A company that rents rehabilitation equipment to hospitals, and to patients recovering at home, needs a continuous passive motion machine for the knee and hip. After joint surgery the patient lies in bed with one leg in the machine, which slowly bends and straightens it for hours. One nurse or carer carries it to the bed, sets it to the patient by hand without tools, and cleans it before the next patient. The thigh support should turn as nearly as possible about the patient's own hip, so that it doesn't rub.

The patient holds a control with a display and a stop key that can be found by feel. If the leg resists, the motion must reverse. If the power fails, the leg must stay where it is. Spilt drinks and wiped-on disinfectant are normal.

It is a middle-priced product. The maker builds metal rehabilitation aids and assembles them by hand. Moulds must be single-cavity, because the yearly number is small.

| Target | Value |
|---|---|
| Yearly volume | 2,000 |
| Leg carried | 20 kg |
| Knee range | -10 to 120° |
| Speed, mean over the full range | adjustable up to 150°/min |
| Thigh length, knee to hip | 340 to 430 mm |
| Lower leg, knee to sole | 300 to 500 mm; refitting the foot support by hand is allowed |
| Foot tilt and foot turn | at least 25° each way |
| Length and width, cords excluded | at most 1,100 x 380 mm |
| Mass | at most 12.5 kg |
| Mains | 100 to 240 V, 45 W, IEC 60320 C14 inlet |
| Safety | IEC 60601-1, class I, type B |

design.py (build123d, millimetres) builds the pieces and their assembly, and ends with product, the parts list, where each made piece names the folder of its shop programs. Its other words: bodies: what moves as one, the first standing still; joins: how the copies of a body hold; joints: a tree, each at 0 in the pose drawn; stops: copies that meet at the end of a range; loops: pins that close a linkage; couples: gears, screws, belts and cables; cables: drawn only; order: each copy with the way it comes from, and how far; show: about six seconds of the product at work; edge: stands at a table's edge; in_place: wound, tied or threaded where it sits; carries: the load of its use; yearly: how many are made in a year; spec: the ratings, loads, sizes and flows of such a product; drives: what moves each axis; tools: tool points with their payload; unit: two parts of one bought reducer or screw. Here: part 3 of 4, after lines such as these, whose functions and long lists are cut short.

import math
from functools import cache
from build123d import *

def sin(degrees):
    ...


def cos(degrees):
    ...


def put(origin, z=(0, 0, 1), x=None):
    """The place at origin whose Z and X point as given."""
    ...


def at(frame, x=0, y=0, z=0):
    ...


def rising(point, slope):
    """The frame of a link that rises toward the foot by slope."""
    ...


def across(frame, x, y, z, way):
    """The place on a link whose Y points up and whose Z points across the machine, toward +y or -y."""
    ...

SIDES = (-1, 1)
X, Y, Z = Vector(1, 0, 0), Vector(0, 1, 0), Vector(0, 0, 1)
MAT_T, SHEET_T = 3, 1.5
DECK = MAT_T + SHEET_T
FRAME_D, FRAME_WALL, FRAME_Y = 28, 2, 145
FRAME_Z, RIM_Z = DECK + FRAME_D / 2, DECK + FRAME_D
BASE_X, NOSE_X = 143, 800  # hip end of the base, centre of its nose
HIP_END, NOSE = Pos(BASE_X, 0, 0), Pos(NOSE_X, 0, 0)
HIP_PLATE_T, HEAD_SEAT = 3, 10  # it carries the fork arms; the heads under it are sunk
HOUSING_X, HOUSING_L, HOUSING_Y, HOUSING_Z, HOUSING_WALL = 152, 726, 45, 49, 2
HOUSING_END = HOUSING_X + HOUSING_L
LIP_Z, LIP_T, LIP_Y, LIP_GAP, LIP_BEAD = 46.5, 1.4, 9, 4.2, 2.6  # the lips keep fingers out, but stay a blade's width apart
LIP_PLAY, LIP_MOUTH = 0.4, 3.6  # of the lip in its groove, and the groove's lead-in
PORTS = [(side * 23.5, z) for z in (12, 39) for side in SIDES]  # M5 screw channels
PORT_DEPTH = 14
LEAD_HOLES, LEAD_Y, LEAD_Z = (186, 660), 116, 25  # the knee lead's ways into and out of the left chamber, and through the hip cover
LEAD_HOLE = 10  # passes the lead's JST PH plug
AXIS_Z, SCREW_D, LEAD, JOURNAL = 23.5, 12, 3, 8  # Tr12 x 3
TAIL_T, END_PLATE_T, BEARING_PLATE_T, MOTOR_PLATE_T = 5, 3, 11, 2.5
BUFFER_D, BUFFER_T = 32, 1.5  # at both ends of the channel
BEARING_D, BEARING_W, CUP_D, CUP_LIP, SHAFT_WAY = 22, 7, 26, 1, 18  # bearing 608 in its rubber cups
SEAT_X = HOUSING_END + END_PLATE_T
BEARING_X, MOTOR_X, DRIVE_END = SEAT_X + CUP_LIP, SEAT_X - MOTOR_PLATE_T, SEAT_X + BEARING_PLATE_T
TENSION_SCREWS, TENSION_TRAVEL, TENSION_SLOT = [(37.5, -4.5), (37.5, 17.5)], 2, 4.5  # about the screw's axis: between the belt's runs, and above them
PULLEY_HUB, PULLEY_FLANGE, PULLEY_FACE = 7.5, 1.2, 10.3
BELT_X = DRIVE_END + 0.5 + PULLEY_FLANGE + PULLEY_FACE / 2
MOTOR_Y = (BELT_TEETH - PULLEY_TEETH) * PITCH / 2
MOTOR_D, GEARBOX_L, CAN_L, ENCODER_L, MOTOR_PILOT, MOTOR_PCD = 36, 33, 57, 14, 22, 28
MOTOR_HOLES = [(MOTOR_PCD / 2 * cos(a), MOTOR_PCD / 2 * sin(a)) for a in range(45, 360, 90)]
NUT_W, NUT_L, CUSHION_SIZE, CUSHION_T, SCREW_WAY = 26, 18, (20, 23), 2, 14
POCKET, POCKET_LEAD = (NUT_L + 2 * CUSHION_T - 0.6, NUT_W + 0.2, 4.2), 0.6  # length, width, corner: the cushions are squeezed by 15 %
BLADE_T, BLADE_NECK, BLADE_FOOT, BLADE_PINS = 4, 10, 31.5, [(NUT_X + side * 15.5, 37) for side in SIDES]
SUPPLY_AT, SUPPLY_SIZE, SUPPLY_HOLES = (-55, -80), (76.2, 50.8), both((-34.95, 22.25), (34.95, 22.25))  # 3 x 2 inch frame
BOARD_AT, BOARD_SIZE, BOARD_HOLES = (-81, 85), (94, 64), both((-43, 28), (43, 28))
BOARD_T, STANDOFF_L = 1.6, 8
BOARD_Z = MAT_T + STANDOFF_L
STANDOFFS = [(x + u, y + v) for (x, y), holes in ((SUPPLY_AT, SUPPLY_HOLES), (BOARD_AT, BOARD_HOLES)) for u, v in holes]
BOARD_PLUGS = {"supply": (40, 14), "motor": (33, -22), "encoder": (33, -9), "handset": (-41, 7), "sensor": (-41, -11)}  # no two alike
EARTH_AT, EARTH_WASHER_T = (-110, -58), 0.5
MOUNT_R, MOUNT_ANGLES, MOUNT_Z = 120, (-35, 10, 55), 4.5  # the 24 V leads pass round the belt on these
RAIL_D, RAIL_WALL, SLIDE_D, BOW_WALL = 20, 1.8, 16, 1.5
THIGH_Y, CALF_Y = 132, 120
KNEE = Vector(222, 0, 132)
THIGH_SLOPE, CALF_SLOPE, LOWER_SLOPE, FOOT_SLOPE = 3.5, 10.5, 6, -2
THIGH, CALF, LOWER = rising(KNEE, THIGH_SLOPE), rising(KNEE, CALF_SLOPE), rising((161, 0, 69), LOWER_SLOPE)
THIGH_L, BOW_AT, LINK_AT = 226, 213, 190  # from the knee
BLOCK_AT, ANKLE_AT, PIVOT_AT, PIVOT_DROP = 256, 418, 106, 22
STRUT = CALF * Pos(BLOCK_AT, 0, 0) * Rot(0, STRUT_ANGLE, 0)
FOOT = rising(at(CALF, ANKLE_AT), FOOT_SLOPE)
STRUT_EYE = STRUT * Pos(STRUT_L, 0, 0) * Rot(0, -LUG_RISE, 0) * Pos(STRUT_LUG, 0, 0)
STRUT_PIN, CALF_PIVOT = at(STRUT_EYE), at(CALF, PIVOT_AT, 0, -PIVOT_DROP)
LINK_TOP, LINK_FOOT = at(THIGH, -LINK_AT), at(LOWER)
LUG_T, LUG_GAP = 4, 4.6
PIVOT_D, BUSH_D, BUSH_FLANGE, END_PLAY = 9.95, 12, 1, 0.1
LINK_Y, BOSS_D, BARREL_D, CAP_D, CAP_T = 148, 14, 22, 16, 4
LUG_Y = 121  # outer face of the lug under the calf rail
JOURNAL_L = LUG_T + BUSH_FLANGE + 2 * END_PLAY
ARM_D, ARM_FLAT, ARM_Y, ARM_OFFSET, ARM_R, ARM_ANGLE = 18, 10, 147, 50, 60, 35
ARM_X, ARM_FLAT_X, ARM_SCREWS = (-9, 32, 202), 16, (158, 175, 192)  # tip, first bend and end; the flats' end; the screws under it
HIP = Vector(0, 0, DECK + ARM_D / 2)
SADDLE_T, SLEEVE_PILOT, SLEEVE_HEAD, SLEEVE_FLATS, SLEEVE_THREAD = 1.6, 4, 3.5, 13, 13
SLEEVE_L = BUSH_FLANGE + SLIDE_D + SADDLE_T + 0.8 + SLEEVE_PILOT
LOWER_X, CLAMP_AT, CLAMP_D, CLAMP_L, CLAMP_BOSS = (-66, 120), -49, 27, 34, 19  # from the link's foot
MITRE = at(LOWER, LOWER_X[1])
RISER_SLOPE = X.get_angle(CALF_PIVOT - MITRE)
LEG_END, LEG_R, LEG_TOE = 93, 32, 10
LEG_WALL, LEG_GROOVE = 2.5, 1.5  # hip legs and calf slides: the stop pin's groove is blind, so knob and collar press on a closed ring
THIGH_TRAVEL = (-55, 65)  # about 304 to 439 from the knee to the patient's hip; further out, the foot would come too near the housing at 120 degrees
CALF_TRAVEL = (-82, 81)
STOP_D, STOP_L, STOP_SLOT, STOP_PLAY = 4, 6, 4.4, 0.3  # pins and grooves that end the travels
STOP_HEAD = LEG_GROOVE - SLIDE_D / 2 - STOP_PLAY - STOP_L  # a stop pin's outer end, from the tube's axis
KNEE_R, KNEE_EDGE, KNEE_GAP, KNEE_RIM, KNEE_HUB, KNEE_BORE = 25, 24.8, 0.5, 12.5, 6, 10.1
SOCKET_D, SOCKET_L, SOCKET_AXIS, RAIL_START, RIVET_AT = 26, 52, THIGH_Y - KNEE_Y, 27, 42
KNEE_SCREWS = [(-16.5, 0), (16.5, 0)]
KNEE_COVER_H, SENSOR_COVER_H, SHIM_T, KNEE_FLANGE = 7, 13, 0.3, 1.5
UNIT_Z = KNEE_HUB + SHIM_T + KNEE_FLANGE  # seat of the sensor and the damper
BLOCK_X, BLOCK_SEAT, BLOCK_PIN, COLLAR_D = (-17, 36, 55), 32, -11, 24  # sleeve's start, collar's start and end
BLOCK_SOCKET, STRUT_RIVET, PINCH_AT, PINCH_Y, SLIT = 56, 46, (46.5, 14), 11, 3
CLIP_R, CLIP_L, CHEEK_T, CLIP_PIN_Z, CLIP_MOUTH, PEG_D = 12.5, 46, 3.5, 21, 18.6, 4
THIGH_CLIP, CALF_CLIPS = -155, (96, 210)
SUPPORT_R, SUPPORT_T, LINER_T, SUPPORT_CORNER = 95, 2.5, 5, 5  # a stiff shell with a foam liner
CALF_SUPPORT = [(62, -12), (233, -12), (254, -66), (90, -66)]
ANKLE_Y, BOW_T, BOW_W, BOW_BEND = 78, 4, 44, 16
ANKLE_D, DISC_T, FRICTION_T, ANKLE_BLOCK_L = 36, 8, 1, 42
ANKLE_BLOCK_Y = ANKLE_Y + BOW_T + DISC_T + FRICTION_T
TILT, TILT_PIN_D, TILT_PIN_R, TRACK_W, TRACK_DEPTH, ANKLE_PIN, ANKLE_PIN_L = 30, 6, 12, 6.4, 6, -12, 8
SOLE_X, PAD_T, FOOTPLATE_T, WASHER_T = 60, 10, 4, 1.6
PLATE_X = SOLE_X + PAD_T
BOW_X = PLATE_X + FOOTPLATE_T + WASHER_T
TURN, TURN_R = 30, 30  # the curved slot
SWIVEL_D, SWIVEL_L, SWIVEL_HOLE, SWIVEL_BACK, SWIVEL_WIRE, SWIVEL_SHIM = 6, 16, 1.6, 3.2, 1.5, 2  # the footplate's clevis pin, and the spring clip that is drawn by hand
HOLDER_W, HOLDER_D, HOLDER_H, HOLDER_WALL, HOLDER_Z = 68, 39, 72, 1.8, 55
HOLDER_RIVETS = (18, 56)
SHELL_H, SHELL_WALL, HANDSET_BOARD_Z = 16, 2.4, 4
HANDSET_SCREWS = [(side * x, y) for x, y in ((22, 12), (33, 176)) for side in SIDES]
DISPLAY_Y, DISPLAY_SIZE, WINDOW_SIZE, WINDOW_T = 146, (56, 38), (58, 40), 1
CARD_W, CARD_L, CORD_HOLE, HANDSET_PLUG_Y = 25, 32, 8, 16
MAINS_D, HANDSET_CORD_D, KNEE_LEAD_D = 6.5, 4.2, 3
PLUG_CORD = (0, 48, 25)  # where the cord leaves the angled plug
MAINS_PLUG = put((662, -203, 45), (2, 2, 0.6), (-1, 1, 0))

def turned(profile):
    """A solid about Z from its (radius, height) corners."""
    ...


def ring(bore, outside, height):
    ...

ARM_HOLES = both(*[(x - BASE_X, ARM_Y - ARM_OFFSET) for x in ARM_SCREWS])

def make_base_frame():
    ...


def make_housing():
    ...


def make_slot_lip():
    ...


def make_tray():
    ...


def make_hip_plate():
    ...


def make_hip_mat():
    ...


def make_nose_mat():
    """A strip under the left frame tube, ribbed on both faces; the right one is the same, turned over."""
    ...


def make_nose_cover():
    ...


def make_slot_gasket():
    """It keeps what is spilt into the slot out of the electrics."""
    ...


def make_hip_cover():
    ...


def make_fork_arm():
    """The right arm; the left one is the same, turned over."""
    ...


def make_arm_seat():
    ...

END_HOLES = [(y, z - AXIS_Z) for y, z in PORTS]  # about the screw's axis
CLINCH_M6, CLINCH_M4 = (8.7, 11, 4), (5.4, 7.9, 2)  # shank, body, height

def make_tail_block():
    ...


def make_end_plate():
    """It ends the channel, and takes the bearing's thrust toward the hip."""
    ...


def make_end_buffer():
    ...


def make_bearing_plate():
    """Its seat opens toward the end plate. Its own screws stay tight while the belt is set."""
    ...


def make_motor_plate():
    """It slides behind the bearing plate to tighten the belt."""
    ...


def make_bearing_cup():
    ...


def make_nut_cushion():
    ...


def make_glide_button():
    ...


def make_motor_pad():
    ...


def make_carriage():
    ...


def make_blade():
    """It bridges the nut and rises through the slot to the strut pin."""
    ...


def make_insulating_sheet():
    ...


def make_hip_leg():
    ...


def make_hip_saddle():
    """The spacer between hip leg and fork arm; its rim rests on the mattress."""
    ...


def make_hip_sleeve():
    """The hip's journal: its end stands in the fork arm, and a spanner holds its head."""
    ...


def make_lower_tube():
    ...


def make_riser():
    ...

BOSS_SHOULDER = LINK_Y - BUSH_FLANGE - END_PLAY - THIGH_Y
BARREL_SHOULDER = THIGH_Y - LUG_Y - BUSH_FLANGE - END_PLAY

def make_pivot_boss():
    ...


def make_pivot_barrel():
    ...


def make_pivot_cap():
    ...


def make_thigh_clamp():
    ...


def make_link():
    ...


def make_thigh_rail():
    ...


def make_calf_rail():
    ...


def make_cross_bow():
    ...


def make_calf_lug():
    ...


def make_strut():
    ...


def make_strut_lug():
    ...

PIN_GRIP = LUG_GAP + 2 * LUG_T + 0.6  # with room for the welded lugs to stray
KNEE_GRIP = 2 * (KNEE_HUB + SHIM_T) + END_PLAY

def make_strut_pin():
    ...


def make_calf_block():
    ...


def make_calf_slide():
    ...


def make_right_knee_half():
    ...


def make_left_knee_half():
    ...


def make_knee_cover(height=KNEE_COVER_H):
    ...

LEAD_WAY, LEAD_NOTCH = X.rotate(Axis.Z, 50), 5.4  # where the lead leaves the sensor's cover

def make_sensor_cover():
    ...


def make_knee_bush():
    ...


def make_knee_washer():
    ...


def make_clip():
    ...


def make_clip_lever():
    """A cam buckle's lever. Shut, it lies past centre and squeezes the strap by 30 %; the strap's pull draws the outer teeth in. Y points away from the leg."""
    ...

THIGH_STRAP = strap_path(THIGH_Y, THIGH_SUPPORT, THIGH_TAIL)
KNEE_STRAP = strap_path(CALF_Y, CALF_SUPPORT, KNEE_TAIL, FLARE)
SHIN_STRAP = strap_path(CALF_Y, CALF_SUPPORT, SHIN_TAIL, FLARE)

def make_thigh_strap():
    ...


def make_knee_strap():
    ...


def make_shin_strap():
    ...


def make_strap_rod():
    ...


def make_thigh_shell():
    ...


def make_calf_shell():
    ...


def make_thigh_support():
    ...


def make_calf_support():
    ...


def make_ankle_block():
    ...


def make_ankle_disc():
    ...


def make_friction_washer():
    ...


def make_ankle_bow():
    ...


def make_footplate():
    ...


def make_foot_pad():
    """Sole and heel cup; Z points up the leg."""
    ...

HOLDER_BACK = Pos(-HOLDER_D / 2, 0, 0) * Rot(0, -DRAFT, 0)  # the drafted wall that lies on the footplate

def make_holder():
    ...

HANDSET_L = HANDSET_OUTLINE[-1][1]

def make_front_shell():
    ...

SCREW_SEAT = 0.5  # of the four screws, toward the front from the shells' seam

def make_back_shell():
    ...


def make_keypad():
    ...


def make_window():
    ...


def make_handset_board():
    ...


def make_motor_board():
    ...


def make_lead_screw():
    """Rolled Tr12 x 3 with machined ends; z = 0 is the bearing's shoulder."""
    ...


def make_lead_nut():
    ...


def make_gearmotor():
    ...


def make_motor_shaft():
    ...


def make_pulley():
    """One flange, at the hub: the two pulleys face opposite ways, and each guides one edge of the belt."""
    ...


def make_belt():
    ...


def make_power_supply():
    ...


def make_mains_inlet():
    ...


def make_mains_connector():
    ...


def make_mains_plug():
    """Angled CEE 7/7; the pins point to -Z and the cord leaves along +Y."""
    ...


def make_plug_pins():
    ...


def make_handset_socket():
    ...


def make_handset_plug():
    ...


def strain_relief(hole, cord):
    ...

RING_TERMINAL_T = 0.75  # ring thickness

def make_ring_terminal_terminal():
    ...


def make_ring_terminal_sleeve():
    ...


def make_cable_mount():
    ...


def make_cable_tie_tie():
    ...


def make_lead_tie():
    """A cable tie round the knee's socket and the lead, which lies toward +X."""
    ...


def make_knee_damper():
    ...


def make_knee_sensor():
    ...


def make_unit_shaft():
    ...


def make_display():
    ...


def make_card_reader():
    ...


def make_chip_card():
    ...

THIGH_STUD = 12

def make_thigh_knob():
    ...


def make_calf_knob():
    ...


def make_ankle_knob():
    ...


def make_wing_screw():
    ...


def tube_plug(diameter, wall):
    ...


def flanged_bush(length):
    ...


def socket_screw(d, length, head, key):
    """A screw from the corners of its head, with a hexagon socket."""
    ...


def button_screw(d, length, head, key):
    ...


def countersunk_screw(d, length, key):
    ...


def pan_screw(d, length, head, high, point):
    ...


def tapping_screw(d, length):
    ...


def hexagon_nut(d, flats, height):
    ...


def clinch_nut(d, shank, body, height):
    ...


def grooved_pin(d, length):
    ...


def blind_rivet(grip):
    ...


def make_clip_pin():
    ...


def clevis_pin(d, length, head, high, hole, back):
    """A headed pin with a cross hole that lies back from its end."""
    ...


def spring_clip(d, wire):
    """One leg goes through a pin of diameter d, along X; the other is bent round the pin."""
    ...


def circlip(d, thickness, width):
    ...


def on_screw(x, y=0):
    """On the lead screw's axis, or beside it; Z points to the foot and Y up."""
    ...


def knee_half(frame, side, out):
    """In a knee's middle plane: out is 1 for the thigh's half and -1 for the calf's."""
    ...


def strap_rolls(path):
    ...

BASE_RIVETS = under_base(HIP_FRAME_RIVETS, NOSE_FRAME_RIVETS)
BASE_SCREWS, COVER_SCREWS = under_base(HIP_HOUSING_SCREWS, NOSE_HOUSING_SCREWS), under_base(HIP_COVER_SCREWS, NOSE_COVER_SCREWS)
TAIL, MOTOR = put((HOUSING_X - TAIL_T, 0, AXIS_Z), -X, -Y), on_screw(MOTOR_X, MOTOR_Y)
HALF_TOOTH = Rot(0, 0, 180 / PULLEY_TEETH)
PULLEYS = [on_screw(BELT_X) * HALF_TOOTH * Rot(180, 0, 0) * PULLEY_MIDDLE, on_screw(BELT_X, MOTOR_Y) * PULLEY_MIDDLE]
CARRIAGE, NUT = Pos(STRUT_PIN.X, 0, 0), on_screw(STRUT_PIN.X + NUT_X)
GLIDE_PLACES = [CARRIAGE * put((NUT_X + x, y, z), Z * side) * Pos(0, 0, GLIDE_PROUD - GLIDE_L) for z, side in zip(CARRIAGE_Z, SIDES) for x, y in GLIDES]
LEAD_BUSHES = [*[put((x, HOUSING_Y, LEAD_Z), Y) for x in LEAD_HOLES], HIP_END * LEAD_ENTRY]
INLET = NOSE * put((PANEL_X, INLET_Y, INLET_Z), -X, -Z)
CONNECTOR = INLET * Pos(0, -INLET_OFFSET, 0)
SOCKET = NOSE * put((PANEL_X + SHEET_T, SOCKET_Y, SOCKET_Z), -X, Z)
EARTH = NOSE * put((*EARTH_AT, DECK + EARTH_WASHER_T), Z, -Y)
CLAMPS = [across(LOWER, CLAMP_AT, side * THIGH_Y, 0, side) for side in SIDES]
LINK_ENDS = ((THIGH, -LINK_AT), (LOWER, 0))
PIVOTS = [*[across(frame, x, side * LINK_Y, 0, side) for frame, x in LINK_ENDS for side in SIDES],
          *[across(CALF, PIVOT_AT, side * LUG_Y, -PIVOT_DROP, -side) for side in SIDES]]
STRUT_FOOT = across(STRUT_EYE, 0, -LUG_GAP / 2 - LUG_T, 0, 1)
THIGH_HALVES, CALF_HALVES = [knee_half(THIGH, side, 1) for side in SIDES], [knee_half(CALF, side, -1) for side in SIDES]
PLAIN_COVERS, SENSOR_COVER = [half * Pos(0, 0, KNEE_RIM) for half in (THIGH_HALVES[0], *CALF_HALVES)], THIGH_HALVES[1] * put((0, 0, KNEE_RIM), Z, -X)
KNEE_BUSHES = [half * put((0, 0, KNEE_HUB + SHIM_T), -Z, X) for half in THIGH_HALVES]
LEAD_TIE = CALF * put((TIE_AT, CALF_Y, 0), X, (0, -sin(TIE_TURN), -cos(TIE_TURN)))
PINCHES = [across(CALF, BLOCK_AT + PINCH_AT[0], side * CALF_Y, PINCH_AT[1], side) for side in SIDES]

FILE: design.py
RIVETS = [frame * put((x, side * y, -d / 2), -Z) for frame, x, y, d in ((THIGH, -RIVET_AT, THIGH_Y, SOCKET_D), (CALF, RIVET_AT, CALF_Y, SOCKET_D),
                                                                     (STRUT, STRUT_RIVET, CALF_Y, SOCKET_D - 0.2)) for side in SIDES]
STATIONS = [(THIGH * Pos(THIGH_CLIP, 0, 0), THIGH_Y), *[(CALF * Pos(x, 0, 0), CALF_Y) for x in CALF_CLIPS]]
CLIPS = [station * put((0, side * y, 0), Z, X * side) for station, y in STATIONS for side in SIDES]
STRAPS = [station * put((0, 0, 0), X, Y) for station, _ in STATIONS]
ANKLES = [CALF * put((ANKLE_AT, side * ANKLE_BLOCK_Y, 0), Y * side, X) for side in SIDES]
EARS = [FOOT * put((0, side * ANKLE_Y, 0), Y * side, -Z) for side in SIDES]
SOLE = FOOT * put((PLATE_X, 0, 0), -X, -Y)
HOLDER = FOOT * Pos(PLATE_X + FOOTPLATE_T, 0, HOLDER_Z) * HOLDER_BACK.inverse()
HANDSET = HOLDER * put((0, 0, HOLDER_WALL), X, Y)
HANDSET_BACK = HANDSET * Rot(0, 180, 0)

if __name__ == "__main__":
    slot_lip, nose_mat, fork_arm, bearing_cup, nut_cushion = make_slot_lip(), make_nose_mat(), make_fork_arm(), make_bearing_cup(), make_nut_cushion()
    hip_leg, hip_saddle, hip_sleeve, lower_tube, riser = make_hip_leg(), make_hip_saddle(), make_hip_sleeve(), make_lower_tube(), make_riser()
    pivot_boss, pivot_barrel, pivot_cap, pivot_bush = make_pivot_boss(), make_pivot_barrel(), make_pivot_cap(), flanged_bush(LUG_T)
    thigh_clamp, link, thigh_rail, calf_rail, calf_lug = make_thigh_clamp(), make_link(), make_thigh_rail(), make_calf_rail(), make_calf_lug()
    strut_lug, calf_block, calf_slide = make_strut_lug(), make_calf_block(), make_calf_slide()
    right_knee_half, left_knee_half, knee_cover = make_right_knee_half(), make_left_knee_half(), make_knee_cover()
    knee_bush, knee_washer, unit_shaft = make_knee_bush(), make_knee_washer(), make_unit_shaft()
    clip, clip_lever, clip_pin, strap_rod = make_clip(), make_clip_lever(), make_clip_pin(), make_strap_rod()
    ankle_block, ankle_disc, friction_washer = make_ankle_block(), make_ankle_disc(), make_friction_washer()
    thigh_knob, calf_knob, ankle_knob = make_thigh_knob(), make_calf_knob(), make_ankle_knob()
    pulley, lead_bush, cable_mount = make_pulley(), strain_relief(LEAD_HOLE, KNEE_LEAD_D), make_cable_mount()
    arm_seat, end_buffer, glide_button, hip_bush = make_arm_seat(), make_end_buffer(), make_glide_button(), flanged_bush(SLIDE_D)
    base_rivet, frame_rivet = blind_rivet(SHEET_T + FRAME_WALL), blind_rivet((SOCKET_D - RAIL_D) / 2 + RAIL_WALL)
    holder_rivet = blind_rivet(FOOTPLATE_T + HOLDER_WALL)
    frame_plug, rail_plug, leg_plug = tube_plug(FRAME_D, FRAME_WALL), tube_plug(RAIL_D, RAIL_WALL), tube_plug(SLIDE_D, LEG_WALL)
    base_screw, case_screw, long_screw = tapping_screw(3.5, 9.5), tapping_screw(2.9, 13), tapping_screw(2.9, 19)
    arm_screw, hip_screw, motor_screw = button_screw(5, 16, 9.5, 3), button_screw(6, 16, 10.5, 4), button_screw(3, 8, 5.7, 2)
    tail_screw, plate_screw, pivot_screw = countersunk_screw(5, 16, 3), countersunk_screw(5, 25, 3), countersunk_screw(6, 12, 4)
    tension_screw, tension_nut, set_screw = socket_screw(4, 16, [(2, 0), (3.5, 0), (3.5, 4)], 3), clinch_nut(4, *CLINCH_M4), socket_screw(4, 5, [(2, 0)], 2)
    board_screw, standoff = pan_screw(3, 6, 5.6, 2.4, 0.4), ring(3, 4.2, STANDOFF_L)
    blade_pin, stop_pin, ankle_pin, tilt_pin = grooved_pin(4, 30), grooved_pin(STOP_D, STOP_L), grooved_pin(STOP_D, ANKLE_PIN_L), grooved_pin(TILT_PIN_D, 18)
    small_circlip, knee_circlip, knee_shim = circlip(8, 0.8, 1.5), circlip(10, 1, 1.8), ring(10, 16, SHIM_T)
    pinch_nut, large_clinch_nut, nylon_washer = hexagon_nut(6, 10, 5.2), clinch_nut(6, *CLINCH_M6), ring(6.4, 12, WASHER_T)

    assembly = Compound(children=[
        Pos(BASE_X, 0, FRAME_Z) * make_base_frame(),  # Base frame-1
        *[put((BASE_X, side * FRAME_Y, FRAME_Z), -X) * frame_plug for side in SIDES],  # Frame plug
        Pos(HOUSING_X, 0, 0) * make_housing(),  # Housing-1
        *[put((HOUSING_X + HOUSING_L / 2, 0, LIP_Z - LIP_PLAY / 2), Z, X * side) * slot_lip for side in SIDES],  # Slot lip
        NOSE * make_tray(),  # Tray-1
        Pos(BASE_X, 0, DECK - HIP_PLATE_T) * make_hip_plate(),  # Hip plate-1
        *[place * base_rivet for place in BASE_RIVETS],  # Base rivet
        *[place * base_screw for place in BASE_SCREWS],  # Base screw
        HIP_END * make_hip_mat(),  # Hip mat-1
        *[NOSE * put((0, 0, MAT_T / 2), Z * side, X) * nose_mat for side in SIDES],  # Nose mat
        NOSE * Pos(0, 0, HOUSING_Z) * make_slot_gasket(),  # Slot gasket-1
        NOSE * make_nose_cover(),  # Nose cover-1
        HIP_END * make_hip_cover(),  # Hip cover-1
        *[place * base_screw for place in COVER_SCREWS],  # Cover screw
        *[Pos(0, side * (ARM_Y - ARM_OFFSET), DECK) * arm_seat for side in SIDES],  # Arm seat
        *[put(HIP + Y * side * ARM_Y, Z * -side, X) * fork_arm for side in SIDES],  # Fork arm
        *[HIP_END * put((x, y, MAT_T), -Z) * arm_screw for x, y in ARM_HOLES],  # Arm screw

        TAIL * make_tail_block(),  # Tail block-1
        on_screw(HOUSING_X - TAIL_T) * ring(JOURNAL, 10, TAIL_T),  # Tail bush-1
        *[TAIL * Pos(point) * tail_screw for point in END_HOLES],  # Tail screw
        on_screw(BEARING_X) * HALF_TOOTH * make_lead_screw(),  # Lead screw-1
        *[on_screw(x) * end_buffer for x in (HOUSING_X, HOUSING_END - BUFFER_T)],  # End buffer
        on_screw(HOUSING_END) * make_end_plate(),  # End plate-1
        on_screw(SEAT_X) * make_bearing_plate(),  # Bearing plate-1
        on_screw(BEARING_X - CUP_LIP) * bearing_cup,  # Bearing cup-1
        on_screw(BEARING_X + BEARING_W + CUP_LIP) * Rot(180, 0, 0) * bearing_cup,  # Bearing cup-2
        on_screw(BEARING_X) * ring(JOURNAL, 12.5, BEARING_W),  # Bearing inner ring-1
        on_screw(BEARING_X) * ring(13, BEARING_D, BEARING_W),  # Bearing outer ring-1
        on_screw(BEARING_X + BEARING_W) * small_circlip,  # Circlip-1
        on_screw(MOTOR_X) * make_motor_plate(),  # Motor plate-1
        *[on_screw(DRIVE_END) * Pos(point) * plate_screw for point in END_HOLES],  # Plate screw
        *[on_screw(MOTOR_X) * put((x, y, 0), -Z) * tension_nut for x, y in TENSION_SCREWS],  # Tension nut
        *[on_screw(DRIVE_END) * Pos(point) * tension_screw for point in TENSION_SCREWS],  # Tension screw
        MOTOR * make_gearmotor(),  # Gearmotor-1
        MOTOR * make_motor_shaft(),  # Motor shaft-1
        *[MOTOR * Pos(x, y, MOTOR_PLATE_T) * motor_screw for x, y in MOTOR_HOLES],  # Motor screw
        Pos(MOTOR_X - GEARBOX_L - CAN_L + 26, MOTOR_Y, DECK) * make_motor_pad(),  # Motor pad-1
        *[place * pulley for place in PULLEYS],  # Pulley
        *[place * put((8, 0, PULLEY_HUB / 2), X) * set_screw for place in PULLEYS],  # Set screw
        on_screw(BELT_X) * make_belt(),  # Belt-1
        CARRIAGE * make_carriage(),  # Carriage-1
        *[place * glide_button for place in GLIDE_PLACES],  # Glide button
        NUT * make_lead_nut(),  # Lead nut-1
        *[NUT * Pos(0, 0, side * (NUT_L + POCKET[0]) / 4 - CUSHION_T / 2) * nut_cushion for side in SIDES],  # Nut cushion
        across(CARRIAGE, 0, 0, 0, -1) * make_blade(),  # Blade-1
        *[across(CARRIAGE, x, -15, z, 1) * blade_pin for x, z in BLADE_PINS],  # Blade pin
        across(CARRIAGE, 0, -BLADE_T / 2, STRUT_PIN.Z, 1) * ring(JOURNAL, 10, BLADE_T),  # Blade bush-1

        *[NOSE * Pos(x, y, MAT_T) * standoff for x, y in STANDOFFS],  # Standoff
        NOSE * Pos(*SUPPLY_AT, DECK) * make_insulating_sheet(),  # Insulating sheet-1
        NOSE * Pos(*SUPPLY_AT, BOARD_Z) * make_power_supply(),  # Power supply-1
        NOSE * Pos(*BOARD_AT, BOARD_Z) * make_motor_board(),  # Motor board-1
        *[NOSE * Pos(x, y, BOARD_Z + BOARD_T) * board_screw for x, y in STANDOFFS],  # Board screw
        NOSE * Pos(*EARTH_AT, MAT_T) * turned([(0, 0), (2, 0), (2, 11.5), (1.55, 12), (0, 12)]),  # Earth stud-1
        NOSE * Pos(*EARTH_AT, DECK) * ring(4.3, 8, EARTH_WASHER_T),  # Earth washer-1
        EARTH * make_ring_terminal_terminal(),  # Earth terminal-1
        EARTH * make_ring_terminal_sleeve(),  # Terminal sleeve-1
        EARTH * Pos(0, 0, RING_TERMINAL_T) * hexagon_nut(4, 7, 3.2),  # Earth nut-1
        *[NOSE * Rot(0, 0, angle) * Pos(MOUNT_R, 0, DECK) * cable_mount for angle in MOUNT_ANGLES],  # Cable mount
        INLET * make_mains_inlet(),  # Mains inlet-1
        CONNECTOR * make_mains_connector(),  # Mains connector-1
        MAINS_PLUG * make_mains_plug(),  # Mains plug-1
        MAINS_PLUG * make_plug_pins(),  # Plug pins-1
        SOCKET * make_handset_socket(),  # Handset socket-1
        SOCKET * Pos(0, 0, SHEET_T) * hexagon_nut(16, 18, 2),  # Socket nut-1
        SOCKET * make_handset_plug(),  # Handset plug-1
        *[place * lead_bush for place in LEAD_BUSHES],  # Lead bush

        *[across(LOWER, 0, side * THIGH_Y, 0, -1) * hip_leg for side in SIDES],  # Hip leg
        *[LOWER * put((LEG_END, side * THIGH_Y, 0), X) * leg_plug for side in SIDES],  # Leg plug
        *[across(Pos(HIP), 0, side * (THIGH_Y - SLIDE_D / 2), 0, side) * hip_bush for side in SIDES],  # Hip bush
        *[across(Pos(HIP), 0, side * (THIGH_Y + SLIDE_D / 2 + SADDLE_T), 0, -side) * hip_saddle for side in SIDES],  # Hip saddle
        *[across(Pos(HIP), 0, side * (ARM_Y - ARM_FLAT / 2 + SLEEVE_PILOT - SLEEVE_L), 0, side) * hip_sleeve for side in SIDES],  # Hip sleeve
        *[across(Pos(HIP), 0, side * (ARM_Y + ARM_FLAT / 2), 0, side) * hip_screw for side in SIDES],  # Hip screw
        *[LOWER * Pos(0, side * THIGH_Y, 0) * lower_tube for side in SIDES],  # Lower tube
        *[rising(MITRE + Y * side * THIGH_Y, RISER_SLOPE) * riser for side in SIDES],  # Riser
        *[across(CALF, PIVOT_AT, side * THIGH_Y, -PIVOT_DROP, -side) * pivot_barrel for side in SIDES],  # Pivot barrel
        *[place * thigh_clamp for place in CLAMPS],  # Thigh clamp
        *[place * Pos(0, 0, SLIDE_D / 2 + THIGH_STUD) * thigh_knob for place in CLAMPS],  # Thigh knob
        *[place * put((0, STOP_HEAD, 0), Y) * stop_pin for place in CLAMPS],  # Thigh stop pin
        *[across(frame, x, side * THIGH_Y, 0, side) * pivot_boss for frame, x in LINK_ENDS for side in SIDES],  # Pivot boss
        *[put(LINK_TOP + Y * side * (LINK_Y + LUG_T / 2), -Y, LINK_FOOT - LINK_TOP) * link for side in SIDES],  # Link
        *[place * pivot_bush for place in PIVOTS],  # Pivot bush
        *[place * Pos(0, 0, LUG_T + END_PLAY) * pivot_cap for place in PIVOTS],  # Pivot cap
        *[place * Pos(0, 0, LUG_T + END_PLAY + CAP_T) * pivot_screw for place in PIVOTS],  # Pivot screw

        *[THIGH * Pos(0, side * THIGH_Y, 0) * thigh_rail for side in SIDES],  # Thigh rail
        *[THIGH * put((-THIGH_L, side * THIGH_Y, 0), -X) * rail_plug for side in SIDES],  # Rail plug
        THIGH * put((-BOW_AT, 0, 0), X, Y) * make_cross_bow(),  # Cross bow-1
        *[place * right_knee_half for place in (THIGH_HALVES[0], CALF_HALVES[0])],  # Right knee half
        *[place * left_knee_half for place in (THIGH_HALVES[1], CALF_HALVES[1])],  # Left knee half
        *[half * Pos(0, 0, -KNEE_GAP) * knee_washer for half in THIGH_HALVES],  # Knee washer
        *[half * Pos(0, 0, KNEE_HUB) * knee_shim for half in THIGH_HALVES + CALF_HALVES],  # Knee shim
        *[place * knee_bush for place in KNEE_BUSHES],  # Knee bush
        *[place * Pos(0, 0, KNEE_GRIP) * knee_circlip for place in KNEE_BUSHES],  # Knee circlip
        THIGH_HALVES[0] * Pos(0, 0, UNIT_Z) * make_knee_damper(),  # Knee damper-1
        knee_half(CALF, -1, 1) * Pos(0, 0, UNIT_Z) * unit_shaft,  # Damper shaft-1
        THIGH_HALVES[1] * Pos(0, 0, UNIT_Z) * make_knee_sensor(),  # Knee sensor-1
        knee_half(CALF, 1, 1) * Pos(0, 0, UNIT_Z) * unit_shaft,  # Sensor shaft-1
        *[place * knee_cover for place in PLAIN_COVERS],  # Knee cover
        *[place * Pos(x, y, KNEE_COVER_H - 3) * case_screw for place in PLAIN_COVERS for x, y in KNEE_SCREWS],  # Knee screw
        SENSOR_COVER * make_sensor_cover(),  # Sensor cover-1
        SENSOR_COVER * put(LEAD_WAY * 18.7 + Z * LEAD_NOTCH / 2, Z, LEAD_WAY.cross(Z)) * make_cable_tie_tie(),  # Cable tie-1
        LEAD_TIE * make_lead_tie(),  # Lead tie-1
        *[SENSOR_COVER * Pos(x, y, SENSOR_COVER_H - 3) * long_screw for x, y in KNEE_SCREWS],  # Long knee screw
        *[place * frame_rivet for place in RIVETS],  # Frame rivet

        *[CALF * Pos(0, side * CALF_Y, 0) * calf_rail for side in SIDES],  # Calf rail
        *[across(CALF, PIVOT_AT, side * (LUG_Y - LUG_T / 2), -PIVOT_DROP, -1) * calf_lug for side in SIDES],  # Calf lug
        *[across(CALF, BLOCK_AT, side * CALF_Y, 0, -1) * calf_block for side in SIDES],  # Calf block
        *[place * Pos(0, 0, PINCH_Y) * calf_knob for place in PINCHES],  # Calf knob
        *[place * put((0, 0, 6 - COLLAR_D / 2), -Z, X) * pinch_nut for place in PINCHES],  # Pinch nut
        *[CALF * Pos(BLOCK_AT + BLOCK_PIN, side * CALF_Y, STOP_HEAD) * stop_pin for side in SIDES],  # Calf stop pin
        STRUT * make_strut(),  # Strut-1
        *[across(STRUT_EYE, 0, y, 0, -1) * strut_lug for y in (-LUG_GAP / 2, LUG_GAP / 2 + LUG_T)],  # Strut lug
        STRUT_FOOT * make_strut_pin(),  # Strut pin-1
        STRUT_FOOT * Pos(0, 0, PIN_GRIP) * small_circlip,  # Circlip-2
        *[CALF * Pos(ANKLE_AT, side * CALF_Y, 0) * calf_slide for side in SIDES],  # Calf slide

        *[place * clip for place in CLIPS],  # Clip
        *[place * Pos(0, 0, CLIP_PIN_Z) * clip_lever for place in CLIPS],  # Clip lever
        *[station * put((-CLIP_L / 2, side * y, CLIP_PIN_Z), -X) * clip_pin for station, y in STATIONS for side in SIDES],  # Clip pin
        STRAPS[0] * make_thigh_strap(),  # Thigh strap-1
        STRAPS[1] * make_knee_strap(),  # Knee strap-1
        STRAPS[2] * make_shin_strap(),  # Shin strap-1
        *[place * roll * strap_rod for place, path in zip(STRAPS, (THIGH_STRAP, KNEE_STRAP, SHIN_STRAP)) for roll in strap_rolls(path)],  # Strap rod
        THIGH * make_thigh_shell(),  # Thigh shell-1
        CALF * make_calf_shell(),  # Calf shell-1
        THIGH * make_thigh_support(),  # Thigh support-1
        CALF * make_calf_support(),  # Calf support-1

        *[place * ankle_block for place in ANKLES],  # Ankle block
        *[place * Pos(ANKLE_PIN, 0, ANKLE_BLOCK_L - ANKLE_PIN_L) * ankle_pin for place in ANKLES],  # Ankle pin
        *[place * Pos(0, 0, ANKLE_BLOCK_L) * ankle_knob for place in ANKLES],  # Ankle knob
        *[ear * Pos(0, 0, BOW_T) * ankle_disc for ear in EARS],  # Ankle disc
        *[ear * Pos(0, 0, BOW_T + DISC_T) * friction_washer for ear in EARS],  # Friction washer
        *[ear * Pos(TILT_PIN_R, 0, 0) * tilt_pin for ear in EARS],  # Tilt pin
        *[ear * Rot(180, 0, 0) * large_clinch_nut for ear in EARS],  # Ear nut
        FOOT * make_ankle_bow(),  # Ankle bow-1
        SOLE * make_footplate(),  # Footplate-1
        SOLE * clevis_pin(SWIVEL_D, SWIVEL_L, 10, 2, SWIVEL_HOLE, SWIVEL_BACK),  # Swivel pin-1
        SOLE * Pos(0, -TURN_R, 0) * large_clinch_nut,  # Lock nut-1
        *[SOLE * Pos(0, y, PLATE_X - BOW_X) * nylon_washer for y in (0, -TURN_R)],  # Swivel washer
        FOOT * put((BOW_X + BOW_T, 0, 0), X) * ring(6, 12, SWIVEL_SHIM),  # Swivel shim-1
        FOOT * put((PLATE_X + SWIVEL_L - SWIVEL_BACK, 0, 0), X, Y) * spring_clip(SWIVEL_D, SWIVEL_WIRE),  # Swivel clip-1
        FOOT * put((BOW_X + BOW_T, 0, -TURN_R), X, Y) * make_wing_screw(),  # Wing screw-1
        SOLE * make_foot_pad(),  # Foot pad-1
        HOLDER * make_holder(),  # Holder-1
        *[FOOT * put((PLATE_X + FOOTPLATE_T + HOLDER_WALL, 0, HOLDER_Z + z), X) * holder_rivet for z in HOLDER_RIVETS],  # Holder rivet

        HANDSET * make_front_shell(),  # Front shell-1
        HANDSET_BACK * make_back_shell(),  # Back shell-1
        *[HANDSET_BACK * Pos(x, y, -SCREW_SEAT) * case_screw for x, y in HANDSET_SCREWS],  # Handset screw
        HANDSET * make_keypad(),  # Keypad-1
        HANDSET * Pos(0, DISPLAY_Y, SHELL_H - WINDOW_T) * make_window(),  # Window-1
        HANDSET * Pos(0, 0, HANDSET_BOARD_Z) * make_handset_board(),  # Handset board-1
        HANDSET * Pos(0, DISPLAY_Y, HANDSET_BOARD_Z + BOARD_T) * make_display(),  # Display-1
        HANDSET * Pos(0, HANDSET_L, 0) * make_card_reader(),  # Card reader-1
        HANDSET * Pos(0, HANDSET_L, 0) * make_chip_card(),  # Chip card-1
        HANDSET * put((0, 0, 0), -Y) * strain_relief(CORD_HOLE, HANDSET_CORD_D),  # Cord bush-1
    ])


# The product

def made(material, finish, *names, **words):
    return {name: {"folder": name.lower().replace(" ", "_"), "material": material, "finish": finish, **words} for name in names}


def bought(what, material, finish, grams, **words):
    return {"bought": what, "material": material, "finish": finish, "grams": grams, **words}


def thread(d, pitch, start, end, male=False):
    return {"male": male, "d": d, "pitch": pitch, "from": list(start), "to": list(end)}


def stud(length):
    return [thread(6, 1, (0, 0, 0), (0, 0, -length), male=True)]


def copies(name, *numbers):
    return [f"{name}-{number}" for number in numbers]


def first(*names):
    return [f"{name}-1" for name in names]


def pairs(*names):
    return [copy for name in names for copy in copies(name, 1, 2)]


def xyz(point):
    return [round(value, 4) for value in point]


def hinge(name, on, moves, point, limits=None, axis=-Y, **words):
    return {"name": name, "type": "hinge", "on": on, "moves": moves, "at": xyz(point), "axis": xyz(axis), **({"range": list(limits)} if limits else {}), **words}


def slide(name, on, moves, point, limits, axis, **words):
    return {**hinge(name, on, moves, point, limits, axis, **words), "type": "slide"}


def way(frame, direction):
    return at(frame, *direction) - at(frame)


def step(what, direction=None, travel=None):
    return {"put": what if isinstance(what, list) else [what], **({"from": xyz(direction), "travel": travel} if travel else {})}


def group(name, start, *steps):
    return {"group": name, "steps": [step(start), *steps]}


def cable(d, finish, *runs):
    """Each run is a body and the points that it carries."""
    stops = [(body, Vector(point)) for body, points in runs for point in points]
    legs = [(end - start).normalized() for (_, start), (_, end) in zip(stops, stops[1:])]
    ways = [legs[0], *[(before + after).normalized() for before, after in zip(legs, legs[1:])], legs[-1]]
    return {"d": d, "finish": finish, "through": [[body, xyz(point), xyz(direction)] for (body, point), direction in zip(stops, ways)]}


def coiled(points, radius, pitch):
    """Four points a turn of a coiled cord that follows the given ones."""
    line = Edge.make_spline([Vector(point) for point in points])
    count = 4 * round(line.length / pitch)
    planes = [Plane(line @ (k / count), x_dir=Y.cross(line % (k / count)), z_dir=line % (k / count)) for k in range(count + 1)]
    return [plane.from_local_coords((radius * cos(90 * k), radius * sin(90 * k))) for k, plane in enumerate(planes)]


HANDS = ((1, -Y), (2, Y))  # number and outward way of the right and the left copy
HALVES = {1: "Right knee half", 2: "Left knee half"}
UP_THIGH, DOWN_CALF, ALONG_LOWER, TO_SOLE = way(THIGH, -X), way(CALF, X), way(LOWER, X), way(FOOT, X)
STRAP_NAMES = [name for name in first("Thigh strap", "Knee strap", "Shin strap") for _ in SIDES]
GLIDE_NAMES = copies("Glide button", *range(1, len(GLIDE_PLACES) + 1))
CLIP_RAILS = pairs("Thigh rail", "Calf rail", "Calf rail")
KNEE_RANGE, KNEE_POSE = (-10, 120), THIGH_SLOPE - CALF_SLOPE
# The ranges of carriage, calf pivot and link give the knee's whole range at this thigh length; for the other lengths the carriage has -566 to 69
STROKE = (-564.5, 3.2)
TILT_RANGE = [CALF_SLOPE - FOOT_SLOPE + side * TILT for side in SIDES]
LEVER_OPEN = 208
THROUGH_BUSH = (7, 2, -4, -9)
KNEE_COIL = coiled([(270, 104, 121), (279, 106, 105), (286, 108, 82), (279, 111, 57), (255, 115, 37), (220, LEAD_Y, 26)], 3.8, 3.1)
SUPPLY, BOARD = NOSE * Pos(*SUPPLY_AT, BOARD_Z + BOARD_T), NOSE * Pos(*BOARD_AT, BOARD_Z + BOARD_T)
LEAD_SCREW = "lead screw Tr12 x 3 with square nut, ends machined"
GEARMOTOR = "brushed planetary gear motor, 19:1, 36 mm, 24 V, 1 A, 300 rpm, 0.6 N m, with two-channel Hall encoder, 13 pulses"
MAINS_CORD = "European mains plug CEE 7/7, angled, 10 A, 2.5 m cord 3 x 1 mm2"
TERMINAL = "crimp ring terminal M4, red, 0.5-1.5 mm2"
GX_SOCKET = "GX aviation connector, 16 mm panel socket, 5 pins, 125 V, 5 A"
SOCKET_WIRES = ("red plastic", "black plastic", "blue plastic", "grey plastic", "yellow plastic")  # 26 AWG: 24 V, ground, data, clock, stop
DAMPER, SENSOR = "rotary damper 22 mm, 0.05 N m, 6 mm D shaft", "potentiometer 10k linear, conductive plastic, 340 degrees, 22 mm, 6 mm D shaft, 3-pin socket"


def board_plug(name, *heights):
    return [at(BOARD, *BOARD_PLUGS[name], z) for z in heights]


product = {
    "name": "Continuous passive motion machine for knee and hip",
    "yearly": 2000,
    "pieces": {
        **made("aluminium 6063-T6", "#d8d8d4 paint", "Base frame"),
        **made("aluminium 6063-T6", "#d8d8d4 paint", "Fork arm", threads=[thread(5, 0.8, (x, ARM_OFFSET, -ARM_D / 2), (x, ARM_OFFSET, ARM_D / 2)) for x in ARM_SCREWS]),
        **made("aluminium 6063-T6", "anodised aluminium", "Housing",
               threads=[thread(5, 0.8, (x, y, z), (x + depth, y, z)) for y, z in PORTS for x, depth in ((0, PORT_DEPTH), (HOUSING_L, -PORT_DEPTH))]),
        **made("aluminium 6061-T6", "aluminium", "Bearing plate", "Ankle disc"),
        **made("aluminium 5052-H32", "aluminium", "Motor plate", "End plate", "Tail block"),
        **made("aluminium 5052-H32", "anodised aluminium", "Link", "Ankle bow"),
        **made("aluminium 6061-T6", "anodised aluminium", "Footplate"),
        **made("galvanised steel DX51D", "zinc steel", "Tray", "Arm seat"),
        **made("structural steel S355", "zinc steel", "Hip plate"),
        **made("structural steel S355", "blackened steel", "Blade"),
        **made("stainless steel 304", "polished stainless steel", "Hip leg", "Lower tube", "Riser", "Thigh rail", "Cross bow", "Calf rail", "Calf lug",
               "Strut", "Strut lug", "Calf slide"),
        **made("stainless steel 304", "polished stainless steel", "Pivot boss", threads=[thread(6, 1, (0, 0, BOSS_SHOULDER + JOURNAL_L), (0, 0, 9))]),
        **made("stainless steel 304", "polished stainless steel", "Pivot barrel", threads=[thread(6, 1, (0, 0, BARREL_SHOULDER + JOURNAL_L), (0, 0, 4))]),
        **made("stainless steel 303", "stainless steel", "Pivot cap", "Strut pin"),
        **made("stainless steel 303", "stainless steel", "Hip sleeve", threads=[thread(6, 1, (0, 0, SLEEVE_L), (0, 0, SLEEVE_L - SLEEVE_THREAD))]),
        **made("brass C360", "brass", "Knee bush"),
        **made("acetal (POM)", "white plastic", "Carriage", "Knee washer", "Strap rod"),
        **made("acetal (POM)", "black plastic", "Hip saddle", "Ankle block", "Clip", "Clip lever"),
        **made("PTFE", "dark grey plastic", "Glide button"),  # a carbon-filled grade
        **made("PA6-GF30", "black plastic", "Right knee half", "Left knee half"),
        **made("aluminium A380", "black paint", "Thigh clamp", threads=[thread(6, 1, (0, 0, CLAMP_BOSS), (0, 0, RAIL_D / 2))]),
        **made("aluminium A356", "black paint", "Calf block"),
        **made("ABS V0", "#54585f plastic", "Nose cover", "Hip cover"),
        **made("ABS", "black plastic", "Knee cover", "Sensor cover"),
        **made("ABS", "#a9abad plastic", "Holder", "Front shell", "Back shell"),
        **made("ABS", "#e6e6e2 plastic", "Thigh shell", "Calf shell"),
        **made("PC V0", "black plastic", "Insulating sheet"),
        **made("acrylic", "clear", "Window"),
        **made("silicone", "dark grey rubber", "Keypad"),
        **made("rubber EPDM", "light grey rubber", "Slot lip"),
        **made("rubber NBR", "black rubber", "Hip mat", "Nose mat", "Motor pad", "Bearing cup", "Nut cushion", "End buffer", "Friction washer"),
        **made("foam", "#e6e6e2 foam", "Thigh support", "Calf support", "Foot pad"),
        **made("foam", "black foam", "Slot gasket"),
        **made("fabric", "white fabric", "Thigh strap", "Knee strap", "Shin strap"),
        **made("FR4", "green", "Motor board", "Handset board"),
        "Lead screw": bought(LEAD_SCREW, "steel C45", "steel", 513),
        "Lead nut": bought(LEAD_SCREW, "phosphor bronze", "bronze", 87),
        "Gearmotor": bought(GEARMOTOR, "mild steel", "zinc steel", 379, threads=[thread(3, 0.5, (x, y, 0), (x, y, -7)) for x, y in MOTOR_HOLES]),
        "Motor shaft": bought(GEARMOTOR, "steel C45", "steel", 11),
        "Pulley": bought("timing pulley HTD 3M, 24 teeth, 9 mm belt, bore 8, one flange", "aluminium", "aluminium", 12.7,
                         threads=[thread(4, 0.7, (8, 0, PULLEY_HUB / 2), (JOURNAL / 2, 0, PULLEY_HUB / 2))]),
        "Belt": bought("timing belt HTD 3M, 9 wide, endless, 201 long, 67 teeth", "rubber", "black rubber", 4.5, flexible=True),
        "Tail bush": bought("wrapped composite bush 8 x 10 x 5", "mild steel strip with sintered bronze and PTFE lining", "tin-plated steel", 1.1),
        "Blade bush": bought("wrapped composite bush 8 x 10 x 4", "mild steel strip with sintered bronze and PTFE lining", "tin-plated steel", 0.9),
        "Pivot bush": bought("flanged plain bush 10 x 12 x 5, flange 18, plastic", "filled pa6 with solid lubricant", "dark grey plastic", 0.46),
        "Hip bush": bought("flanged plain bush 10 x 12 x 17, flange 18, plastic", "filled pa6 with solid lubricant", "dark grey plastic", 1.1),
        "Power supply": bought("medical open frame power supply, 100-240 V to 24 V, 1.9 A, 45 W, IEC 60601-1, 2 x MOPP", "FR4", "dark green plastic", 90),
        "Mains inlet": bought("IEC appliance inlet with two-pole switch and two fuses, C14, 10 A, snap-in, 1.5 mm", "PA6", "black plastic", 28),
        "Mains connector": bought("IEC cord connector C13, 10 A, moulded on the mains cord", "PVC", "black plastic", 24),
        "Mains plug": bought(MAINS_CORD, "PVC", "black plastic", 45),
        "Plug pins": bought(MAINS_CORD, "brass", "nickel", 7),
        "Earth terminal": bought(TERMINAL, "copper, tinned", "tin", 0.56),

        "Terminal sleeve": bought(TERMINAL, "pvc", "red plastic", 0.08),
        "Earth washer": bought("serrated lock washer M4, DIN 6798", "spring steel", "zinc steel", 0.15),
        "Cable mount": bought("self-adhesive mount 12 x 12 with cable tie", "PA6", "white plastic", 0.4),
        "Cable tie": bought("cable tie 2.5 x 100, nylon, 80 N", "pa66", "natural white nylon", 0.3, flexible=True),
        "Lead tie": bought("cable tie 2.5 x 150, nylon, 80 N", "pa66", "black plastic", 0.4, flexible=True),
        "Handset socket": bought(GX_SOCKET, "zinc", "nickel", 9, threads=[thread(16, 1, (0, 0, 0), (0, 0, 11.5), male=True)]),
        "Socket nut": bought("panel nut M16 x 1, 18 across flats", "brass", "nickel", 1.4, threads=[thread(16, 1, (0, 0, 0), (0, 0, 2))]),
        "Handset plug": bought("GX aviation plug GX16-5, 5 contacts, 7 mm cable, 200 V, 5 A", "zinc", "nickel", 24, threads=[thread(16, 1, (0, 0, 4.5), (0, 0, 11.5))]),
        "Cord bush": bought("strain relief bushing, hole 8, round cord 4", "PA6", "black plastic", 0.5),
        "Lead bush": bought("strain relief bushing, split, hole 10, round cord 3", "PA6", "black plastic", 1.1),
        "Knee damper": bought(DAMPER, "PC", "black plastic", 5),
        "Damper shaft": bought(DAMPER, "stainless steel", "steel", 6),
        "Knee sensor": bought(SENSOR, "PBT", "blue plastic", 12),
        "Sensor shaft": bought(SENSOR, "stainless steel", "steel", 6),
        "Display": bought("graphic LCD module 128 x 64, I2C, 3.3 V, 20 mA", "glass", "#8a9488 plastic", 22),
        "Card reader": bought("chip card socket, 4 contacts, for a board", "PBT", "black plastic", 4),
        "Chip card": bought("patient chip card with grip, I2C memory", "ABS", "#bfc1c3 plastic", 6),
        "Thigh knob": bought("knurled knob 32 with stud M6 x 12", "PA6", "black plastic", 14, threads=stud(THIGH_STUD)),
        "Calf knob": bought("knurled knob 32 with stud M6 x 25", "PA6", "black plastic", 17, threads=stud(25)),
        "Ankle knob": bought("knurled knob 40 with stud M6 x 60", "PA6", "black plastic", 32, threads=stud(60)),
        "Wing screw": bought("wing knob with stud M6 x 14", "PA6", "black plastic", 8, threads=stud(14)),
        "Frame plug": bought("ribbed end plug for round tube 28 x 2", "TPE", "light grey plastic", 3),
        "Leg plug": bought("ribbed end plug for round tube 16 x 2.5", "TPE", "black plastic", 1),
        "Rail plug": bought("ribbed end plug for round tube 20 x 1.8", "TPE", "black plastic", 1.5),
        **{name: bought(f"grooved pin 4 x {length}, grooved full length", "stainless steel", "steel", length / 10)
           for name, length in (("Blade pin", 30), ("Thigh stop pin", STOP_L), ("Calf stop pin", STOP_L), ("Ankle pin", ANKLE_PIN_L))},
        "Tilt pin": bought("grooved pin 6 x 18, grooved full length", "stainless steel", "steel", 4),
        "Clip pin": bought("headed grooved pin 4 x 46", "stainless steel", "blackened steel", 6.5),
        "Base rivet": bought("blind rivet 4 x 8, dome, aluminium, grip 3 to 5", "aluminium AlMg3.5", "aluminium", 0.7, set=True),
        "Frame rivet": bought("blind rivet 4 x 10, dome, stainless steel, grip 4.5 to 6.5", "stainless steel", "stainless steel", 1.4, set=True),
        "Holder rivet": bought("blind rivet 4 x 10, dome, aluminium, grip 5 to 6.5", "aluminium AlMg3.5", "aluminium", 0.8, set=True),
        "Circlip": bought("shaft circlip DIN 471 8 x 0.8, groove 7.6 x 0.9", "spring steel", "blackened spring steel", 0.24, flexible=True),
        "Knee circlip": bought("shaft circlip DIN 471 10 x 1, groove 9.6 x 1.1", "spring steel", "blackened spring steel", 0.4, flexible=True),
        "Knee shim": bought("shim ring 10 x 16 x 0.3, steel, DIN 988", "spring steel", "steel", 0.3),
        "Swivel shim": bought("shim ring 6 x 12 x 2, steel, DIN 988", "spring steel", "steel", 1.3),
        "Swivel pin": bought("clevis pin with head 6 x 16, hole 1.6, ISO 2341 B", "stainless steel", "steel", 4.8),
        "Swivel clip": bought("spring cotter, single, wire 1.5, for pins of 6", "stainless steel", "steel", 0.6, flexible=True),
        **{name: {"bought": size, **({"finish": "stainless steel"} if "screw" in name else {})} for size, names in {
            "BEARING 608": ["Bearing inner ring", "Bearing outer ring"], "TAPPING 3.5x9.5": ["Base screw", "Cover screw"],
            "TAPPING 2.9x13": ["Knee screw", "Handset screw"], "TAPPING 2.9x19": ["Long knee screw"],
            "ISO7380 M5x16": ["Arm screw"], "ISO7380 M6x16": ["Hip screw"], "ISO7380 M3x8": ["Motor screw"], "ISO7045 M3x6": ["Board screw"],
            "ISO10642 M5x16": ["Tail screw"], "ISO10642 M5x25": ["Plate screw"], "ISO10642 M6x12": ["Pivot screw"], "ISO4762 M4x16": ["Tension screw"], "ISO4026 M4x5": ["Set screw"],
            "ISO4032 M4": ["Earth nut"], "ISO4032 M6": ["Pinch nut"], "NYLON M6": ["Swivel washer"],
            "CLINCH M6": ["Ear nut", "Lock nut"], "CLINCH M4": ["Tension nut"], "STANDOFF M3x8": ["Standoff"], "STUD M4x12": ["Earth stud"],
        }.items() for name in names},
    },
    "bodies": {
        "base": ["Base frame-1"],
        "screw": first("Lead screw", "Bearing inner ring", "Circlip", "Pulley", "Set screw"),
        "motor shaft": ["Motor shaft-1", "Pulley-2", "Set screw-2"],
        "carriage": first("Carriage", "Lead nut", "Blade", "Blade bush") + pairs("Nut cushion", "Blade pin") + GLIDE_NAMES,
        "hip legs": pairs("Hip leg", "Leg plug", "Hip bush", "Hip saddle"),
        "lower frames": pairs("Lower tube", "Riser", "Pivot barrel", "Thigh clamp", "Thigh knob", "Thigh stop pin")
        + copies("Pivot boss", 3, 4) + copies("Pivot cap", 3, 4, 5, 6) + copies("Pivot screw", 3, 4, 5, 6),
        "calf frame": pairs("Calf rail", "Calf lug", "Calf block", "Calf knob", "Pinch nut", "Calf stop pin", "Strut lug")
        + first("Strut", "Strut pin", "Damper shaft", "Sensor shaft", "Knee strap", "Shin strap", "Calf shell", "Calf support", "Lead tie")
        + ["Circlip-2", "Right knee half-2", "Left knee half-2"] + copies("Knee cover", 2, 3) + copies("Pivot bush", 5, 6)
        + [copy for name in ("Knee screw", "Frame rivet", "Clip", "Clip pin", "Strap rod") for copy in copies(name, 3, 4, 5, 6)],
        "thigh frame": pairs("Thigh rail", "Rail plug", "Pivot boss", "Pivot cap", "Pivot screw", "Knee washer", "Knee bush", "Knee circlip", "Knee screw",
                             "Long knee screw", "Frame rivet", "Clip", "Clip pin", "Strap rod") + copies("Knee shim", 1, 2, 3, 4)
        + first("Cross bow", "Right knee half", "Left knee half", "Knee damper", "Knee sensor", "Knee cover", "Sensor cover", "Cable tie", "Thigh strap",
                "Thigh shell", "Thigh support"),
        "links": pairs("Link") + copies("Pivot bush", 1, 2, 3, 4),
        "calf slides": pairs("Calf slide", "Ankle block", "Ankle pin"),
        "mains plug": first("Mains plug", "Plug pins"),
        "ankle bow": ["Ankle bow-1"] + pairs("Ankle knob", "Ankle disc", "Friction washer", "Tilt pin", "Ear nut"),
        "footplate": first("Footplate", "Swivel pin", "Lock nut", "Swivel shim", "Swivel clip", "Wing screw", "Foot pad", "Holder", "Front shell", "Back shell", "Keypad", "Window",
                           "Handset board", "Display", "Card reader", "Chip card", "Cord bush") + pairs("Swivel washer", "Holder rivet") + copies("Handset screw", 1, 2, 3, 4),
        **{f"lever {n}": [f"Clip lever-{n}"] for n in range(1, 7)},
    },
    # The screws of pivots, hip, fork arms and drive go in with medium threadlocker.
    # Rails and strut are bedded in epoxy in their sockets; the rivets and pins locate them, and back the bond up.
    "joins": [
        *[[f"{a}-{n}", b if b[-1].isdigit() else f"{b}-{n}", how] for n in (1, 2) for a, b, how in (
            ("Frame plug", "Base frame-1", "press"), ("Nose mat", "Tray-1", "glue"), ("Lead bush", "Housing-1", "snap"),
            ("Blade pin", "Blade-1", "press"), ("Blade pin", "Carriage-1", "press"), ("Nut cushion", "Lead nut-1", "glue"), ("Hip bush", "Hip leg", "press"),
            ("Thigh rail", f"{HALVES[n]}-1", "glue"), ("Calf rail", f"{HALVES[n]}-2", "glue"), ("Calf rail", "Calf block", "glue"), ("Calf block", "Strut-1", "glue"),
            ("Riser", "Lower tube", "weld"), ("Pivot barrel", "Riser", "weld"),
            ("Thigh stop pin", "Thigh clamp", "press"), ("Thigh stop pin", "Lower tube", "press"),
            ("Thigh rail", "Cross bow-1", "weld"), ("Pivot boss", "Thigh rail", "weld"), ("Rail plug", "Thigh rail", "press"), ("Pivot bush", "Link", "press"),
            ("Calf lug", "Calf rail", "weld"), ("Strut lug", "Strut-1", "weld"), ("Calf stop pin", "Calf block", "press"), ("Calf stop pin", "Calf rail", "press"),
            ("Leg plug", "Hip leg", "press"), ("Ankle pin", "Ankle block", "press"), ("Ankle pin", "Calf slide", "press"),
            ("Ear nut", "Ankle bow-1", "press"), ("Tilt pin", "Ankle bow-1", "press"), ("Tilt pin", "Ankle disc", "press"))],
        *[join for n in (1, 2) for join in ([f"Pivot boss-{n + 2}", f"Lower tube-{n}", "weld"], [f"Pivot bush-{n + 2}", f"Link-{n}", "press"],
                                            [f"Pivot bush-{n + 4}", f"Calf lug-{n}", "press"])],
        *[[button, "Carriage-1", "press"] for button in GLIDE_NAMES],
        ["End buffer-2", "End plate-1", "glue"], ["Lead bush-3", "Hip cover-1", "snap"], ["Lead tie-1", "Left knee half-2", "tie"],
        *[[f"Standoff-{n}", "Tray-1", "press"] for n in range(1, 9)],
        *[[mount, "Tray-1", "glue"] for mount in copies("Cable mount", 1, 2, 3)],
        *[join for n, (rail_name, strap) in enumerate(zip(CLIP_RAILS, STRAP_NAMES), 1) for join in (
            [f"Clip-{n}", rail_name, "snap"], [f"Clip pin-{n}", f"Clip-{n}", "press"], [f"Strap rod-{n}", strap, "sew"])],
        *[[*first(a, b), how] for a, b, how in (
            ("Hip mat", "Hip plate", "glue"), ("Motor pad", "Tray", "glue"), ("Insulating sheet", "Tray", "glue"), ("Earth stud", "Tray", "press"), ("Mains inlet", "Tray", "snap"),
            ("Mains connector", "Mains inlet", "press"), ("Tail bush", "Tail block", "press"), ("Blade bush", "Blade", "press"),
            ("Bearing inner ring", "Lead screw", "press"), ("End buffer", "Tail block", "glue"), ("Slot gasket", "Housing", "glue"),
            ("Thigh support", "Thigh shell", "glue"), ("Calf support", "Calf shell", "glue"),
            ("Thigh shell", "Thigh strap", "snap"), ("Calf shell", "Knee strap", "snap"), ("Calf shell", "Shin strap", "snap"),
            ("Swivel pin", "Footplate", "glue"), ("Swivel clip", "Swivel pin", "snap"), ("Lock nut", "Footplate", "press"), ("Foot pad", "Footplate", "glue"),
            ("Back shell", "Holder", "rests"), ("Window", "Front shell", "glue"), ("Display", "Handset board", "solder"),
            ("Card reader", "Handset board", "solder"), ("Chip card", "Card reader", "press"))],
    ],
    "joints": [
        slide("carriage", "base", "carriage", at(NUT), STROKE, X, after={"thigh length": 0}),
        hinge("screw", "base", "screw", at(on_screw(BEARING_X)), axis=X),
        hinge("motor", "base", "motor shaft", at(MOTOR), axis=X),
        hinge("hip", "base", "hip legs", HIP, (-2, 115)),
        slide("thigh length", "hip legs", "lower frames", at(LOWER, CLAMP_AT), THIGH_TRAVEL, ALONG_LOWER, holds_by=first("Thigh knob", "Hip leg"), after={"carriage": -120}),
        hinge("calf pivot", "lower frames", "calf frame", CALF_PIVOT, (-126, 2.1)),
        hinge("knee", "calf frame", "thigh frame", KNEE, [end - KNEE_POSE for end in KNEE_RANGE]),
        hinge("link", "thigh frame", "links", LINK_TOP, (-89, 1.5)),
        slide("calf length", "calf frame", "calf slides", at(CALF, BLOCK_AT), CALF_TRAVEL, DOWN_CALF, holds_by=first("Calf block", "Calf slide")),
        hinge("foot tilt", "calf slides", "ankle bow", at(FOOT), TILT_RANGE, holds_by=first("Friction washer", "Ankle block")),
        hinge("foot turn", "ankle bow", "footplate", at(FOOT, BOW_X), (-TURN, TURN), TO_SOLE, holds_by=first("Wing screw", "Ankle bow")),
        {**hinge("plug", "calf slides", "mains plug", at(MAINS_PLUG, *PLUG_CORD), axis=way(MAINS_PLUG, Y), slack=True), "type": "ball"},
        *[hinge(f"buckle {n}", "thigh frame" if n < 3 else "calf frame", f"lever {n}", at(place, 0, 0, CLIP_PIN_Z), (0, LEVER_OPEN), way(place, X),
                holds_by=[f"Clip lever-{n}", strap]) for n, (place, strap) in enumerate(zip(CLIPS, STRAP_NAMES), 1)],
    ],
    "loops": [{"between": ["links", "lower frames"], "at": xyz(LINK_FOOT), "axis": xyz(Y)},
              {"between": ["calf frame", "carriage"], "at": xyz(STRUT_PIN), "axis": xyz(Y)}],
    "couples": [{"follows": "screw", "drive": "carriage", "ratio": -360 / LEAD, "between": first("Lead screw", "Lead nut"), "unit": True},
                {"follows": "motor", "drive": "screw", "between": ["Pulley-2", "Pulley-1"], "belt": "Belt-1"}],
    "stops": [{"joint": joint, "at": end, "between": first(a, b)} for joint, ends, a, b in (
        ("thigh length", THIGH_TRAVEL, "Thigh stop pin", "Hip leg"), ("calf length", CALF_TRAVEL, "Calf stop pin", "Calf slide"),
        ("foot tilt", TILT_RANGE, "Tilt pin", "Ankle block"), ("foot turn", (-TURN, TURN), "Wing screw", "Ankle bow")) for end in ends],
    # 0.6 N m, and 300 rpm without load, through the belt, 1:1, and the greased screw at 38 %; the peak is at the H-bridge's limit.
    # The controller reverses at 441 N. Only while it lifts from below 10 degrees, where the screw's lever on the knee is shortest, it allows 650 N.
    "drives": [{"joint": "carriage", "by": first("Gearmotor", "Motor shaft"), "rated": 450, "peak": 720, "speed": 15}],
    # From -10 degrees with the longest thigh, and with the buttons' friction of 0.1, a leg of 20 kg asks 395 N when it lies as under carries, and 555 N on this one point.
    "tools": [{"on": "Calf support-1", "at": xyz(at(CALF, sum(CALF_CLIPS) / 2, 0, CALF_SUPPORT[-1][1] + SUPPORT_T + LINER_T)), "payload_kg": 20}],
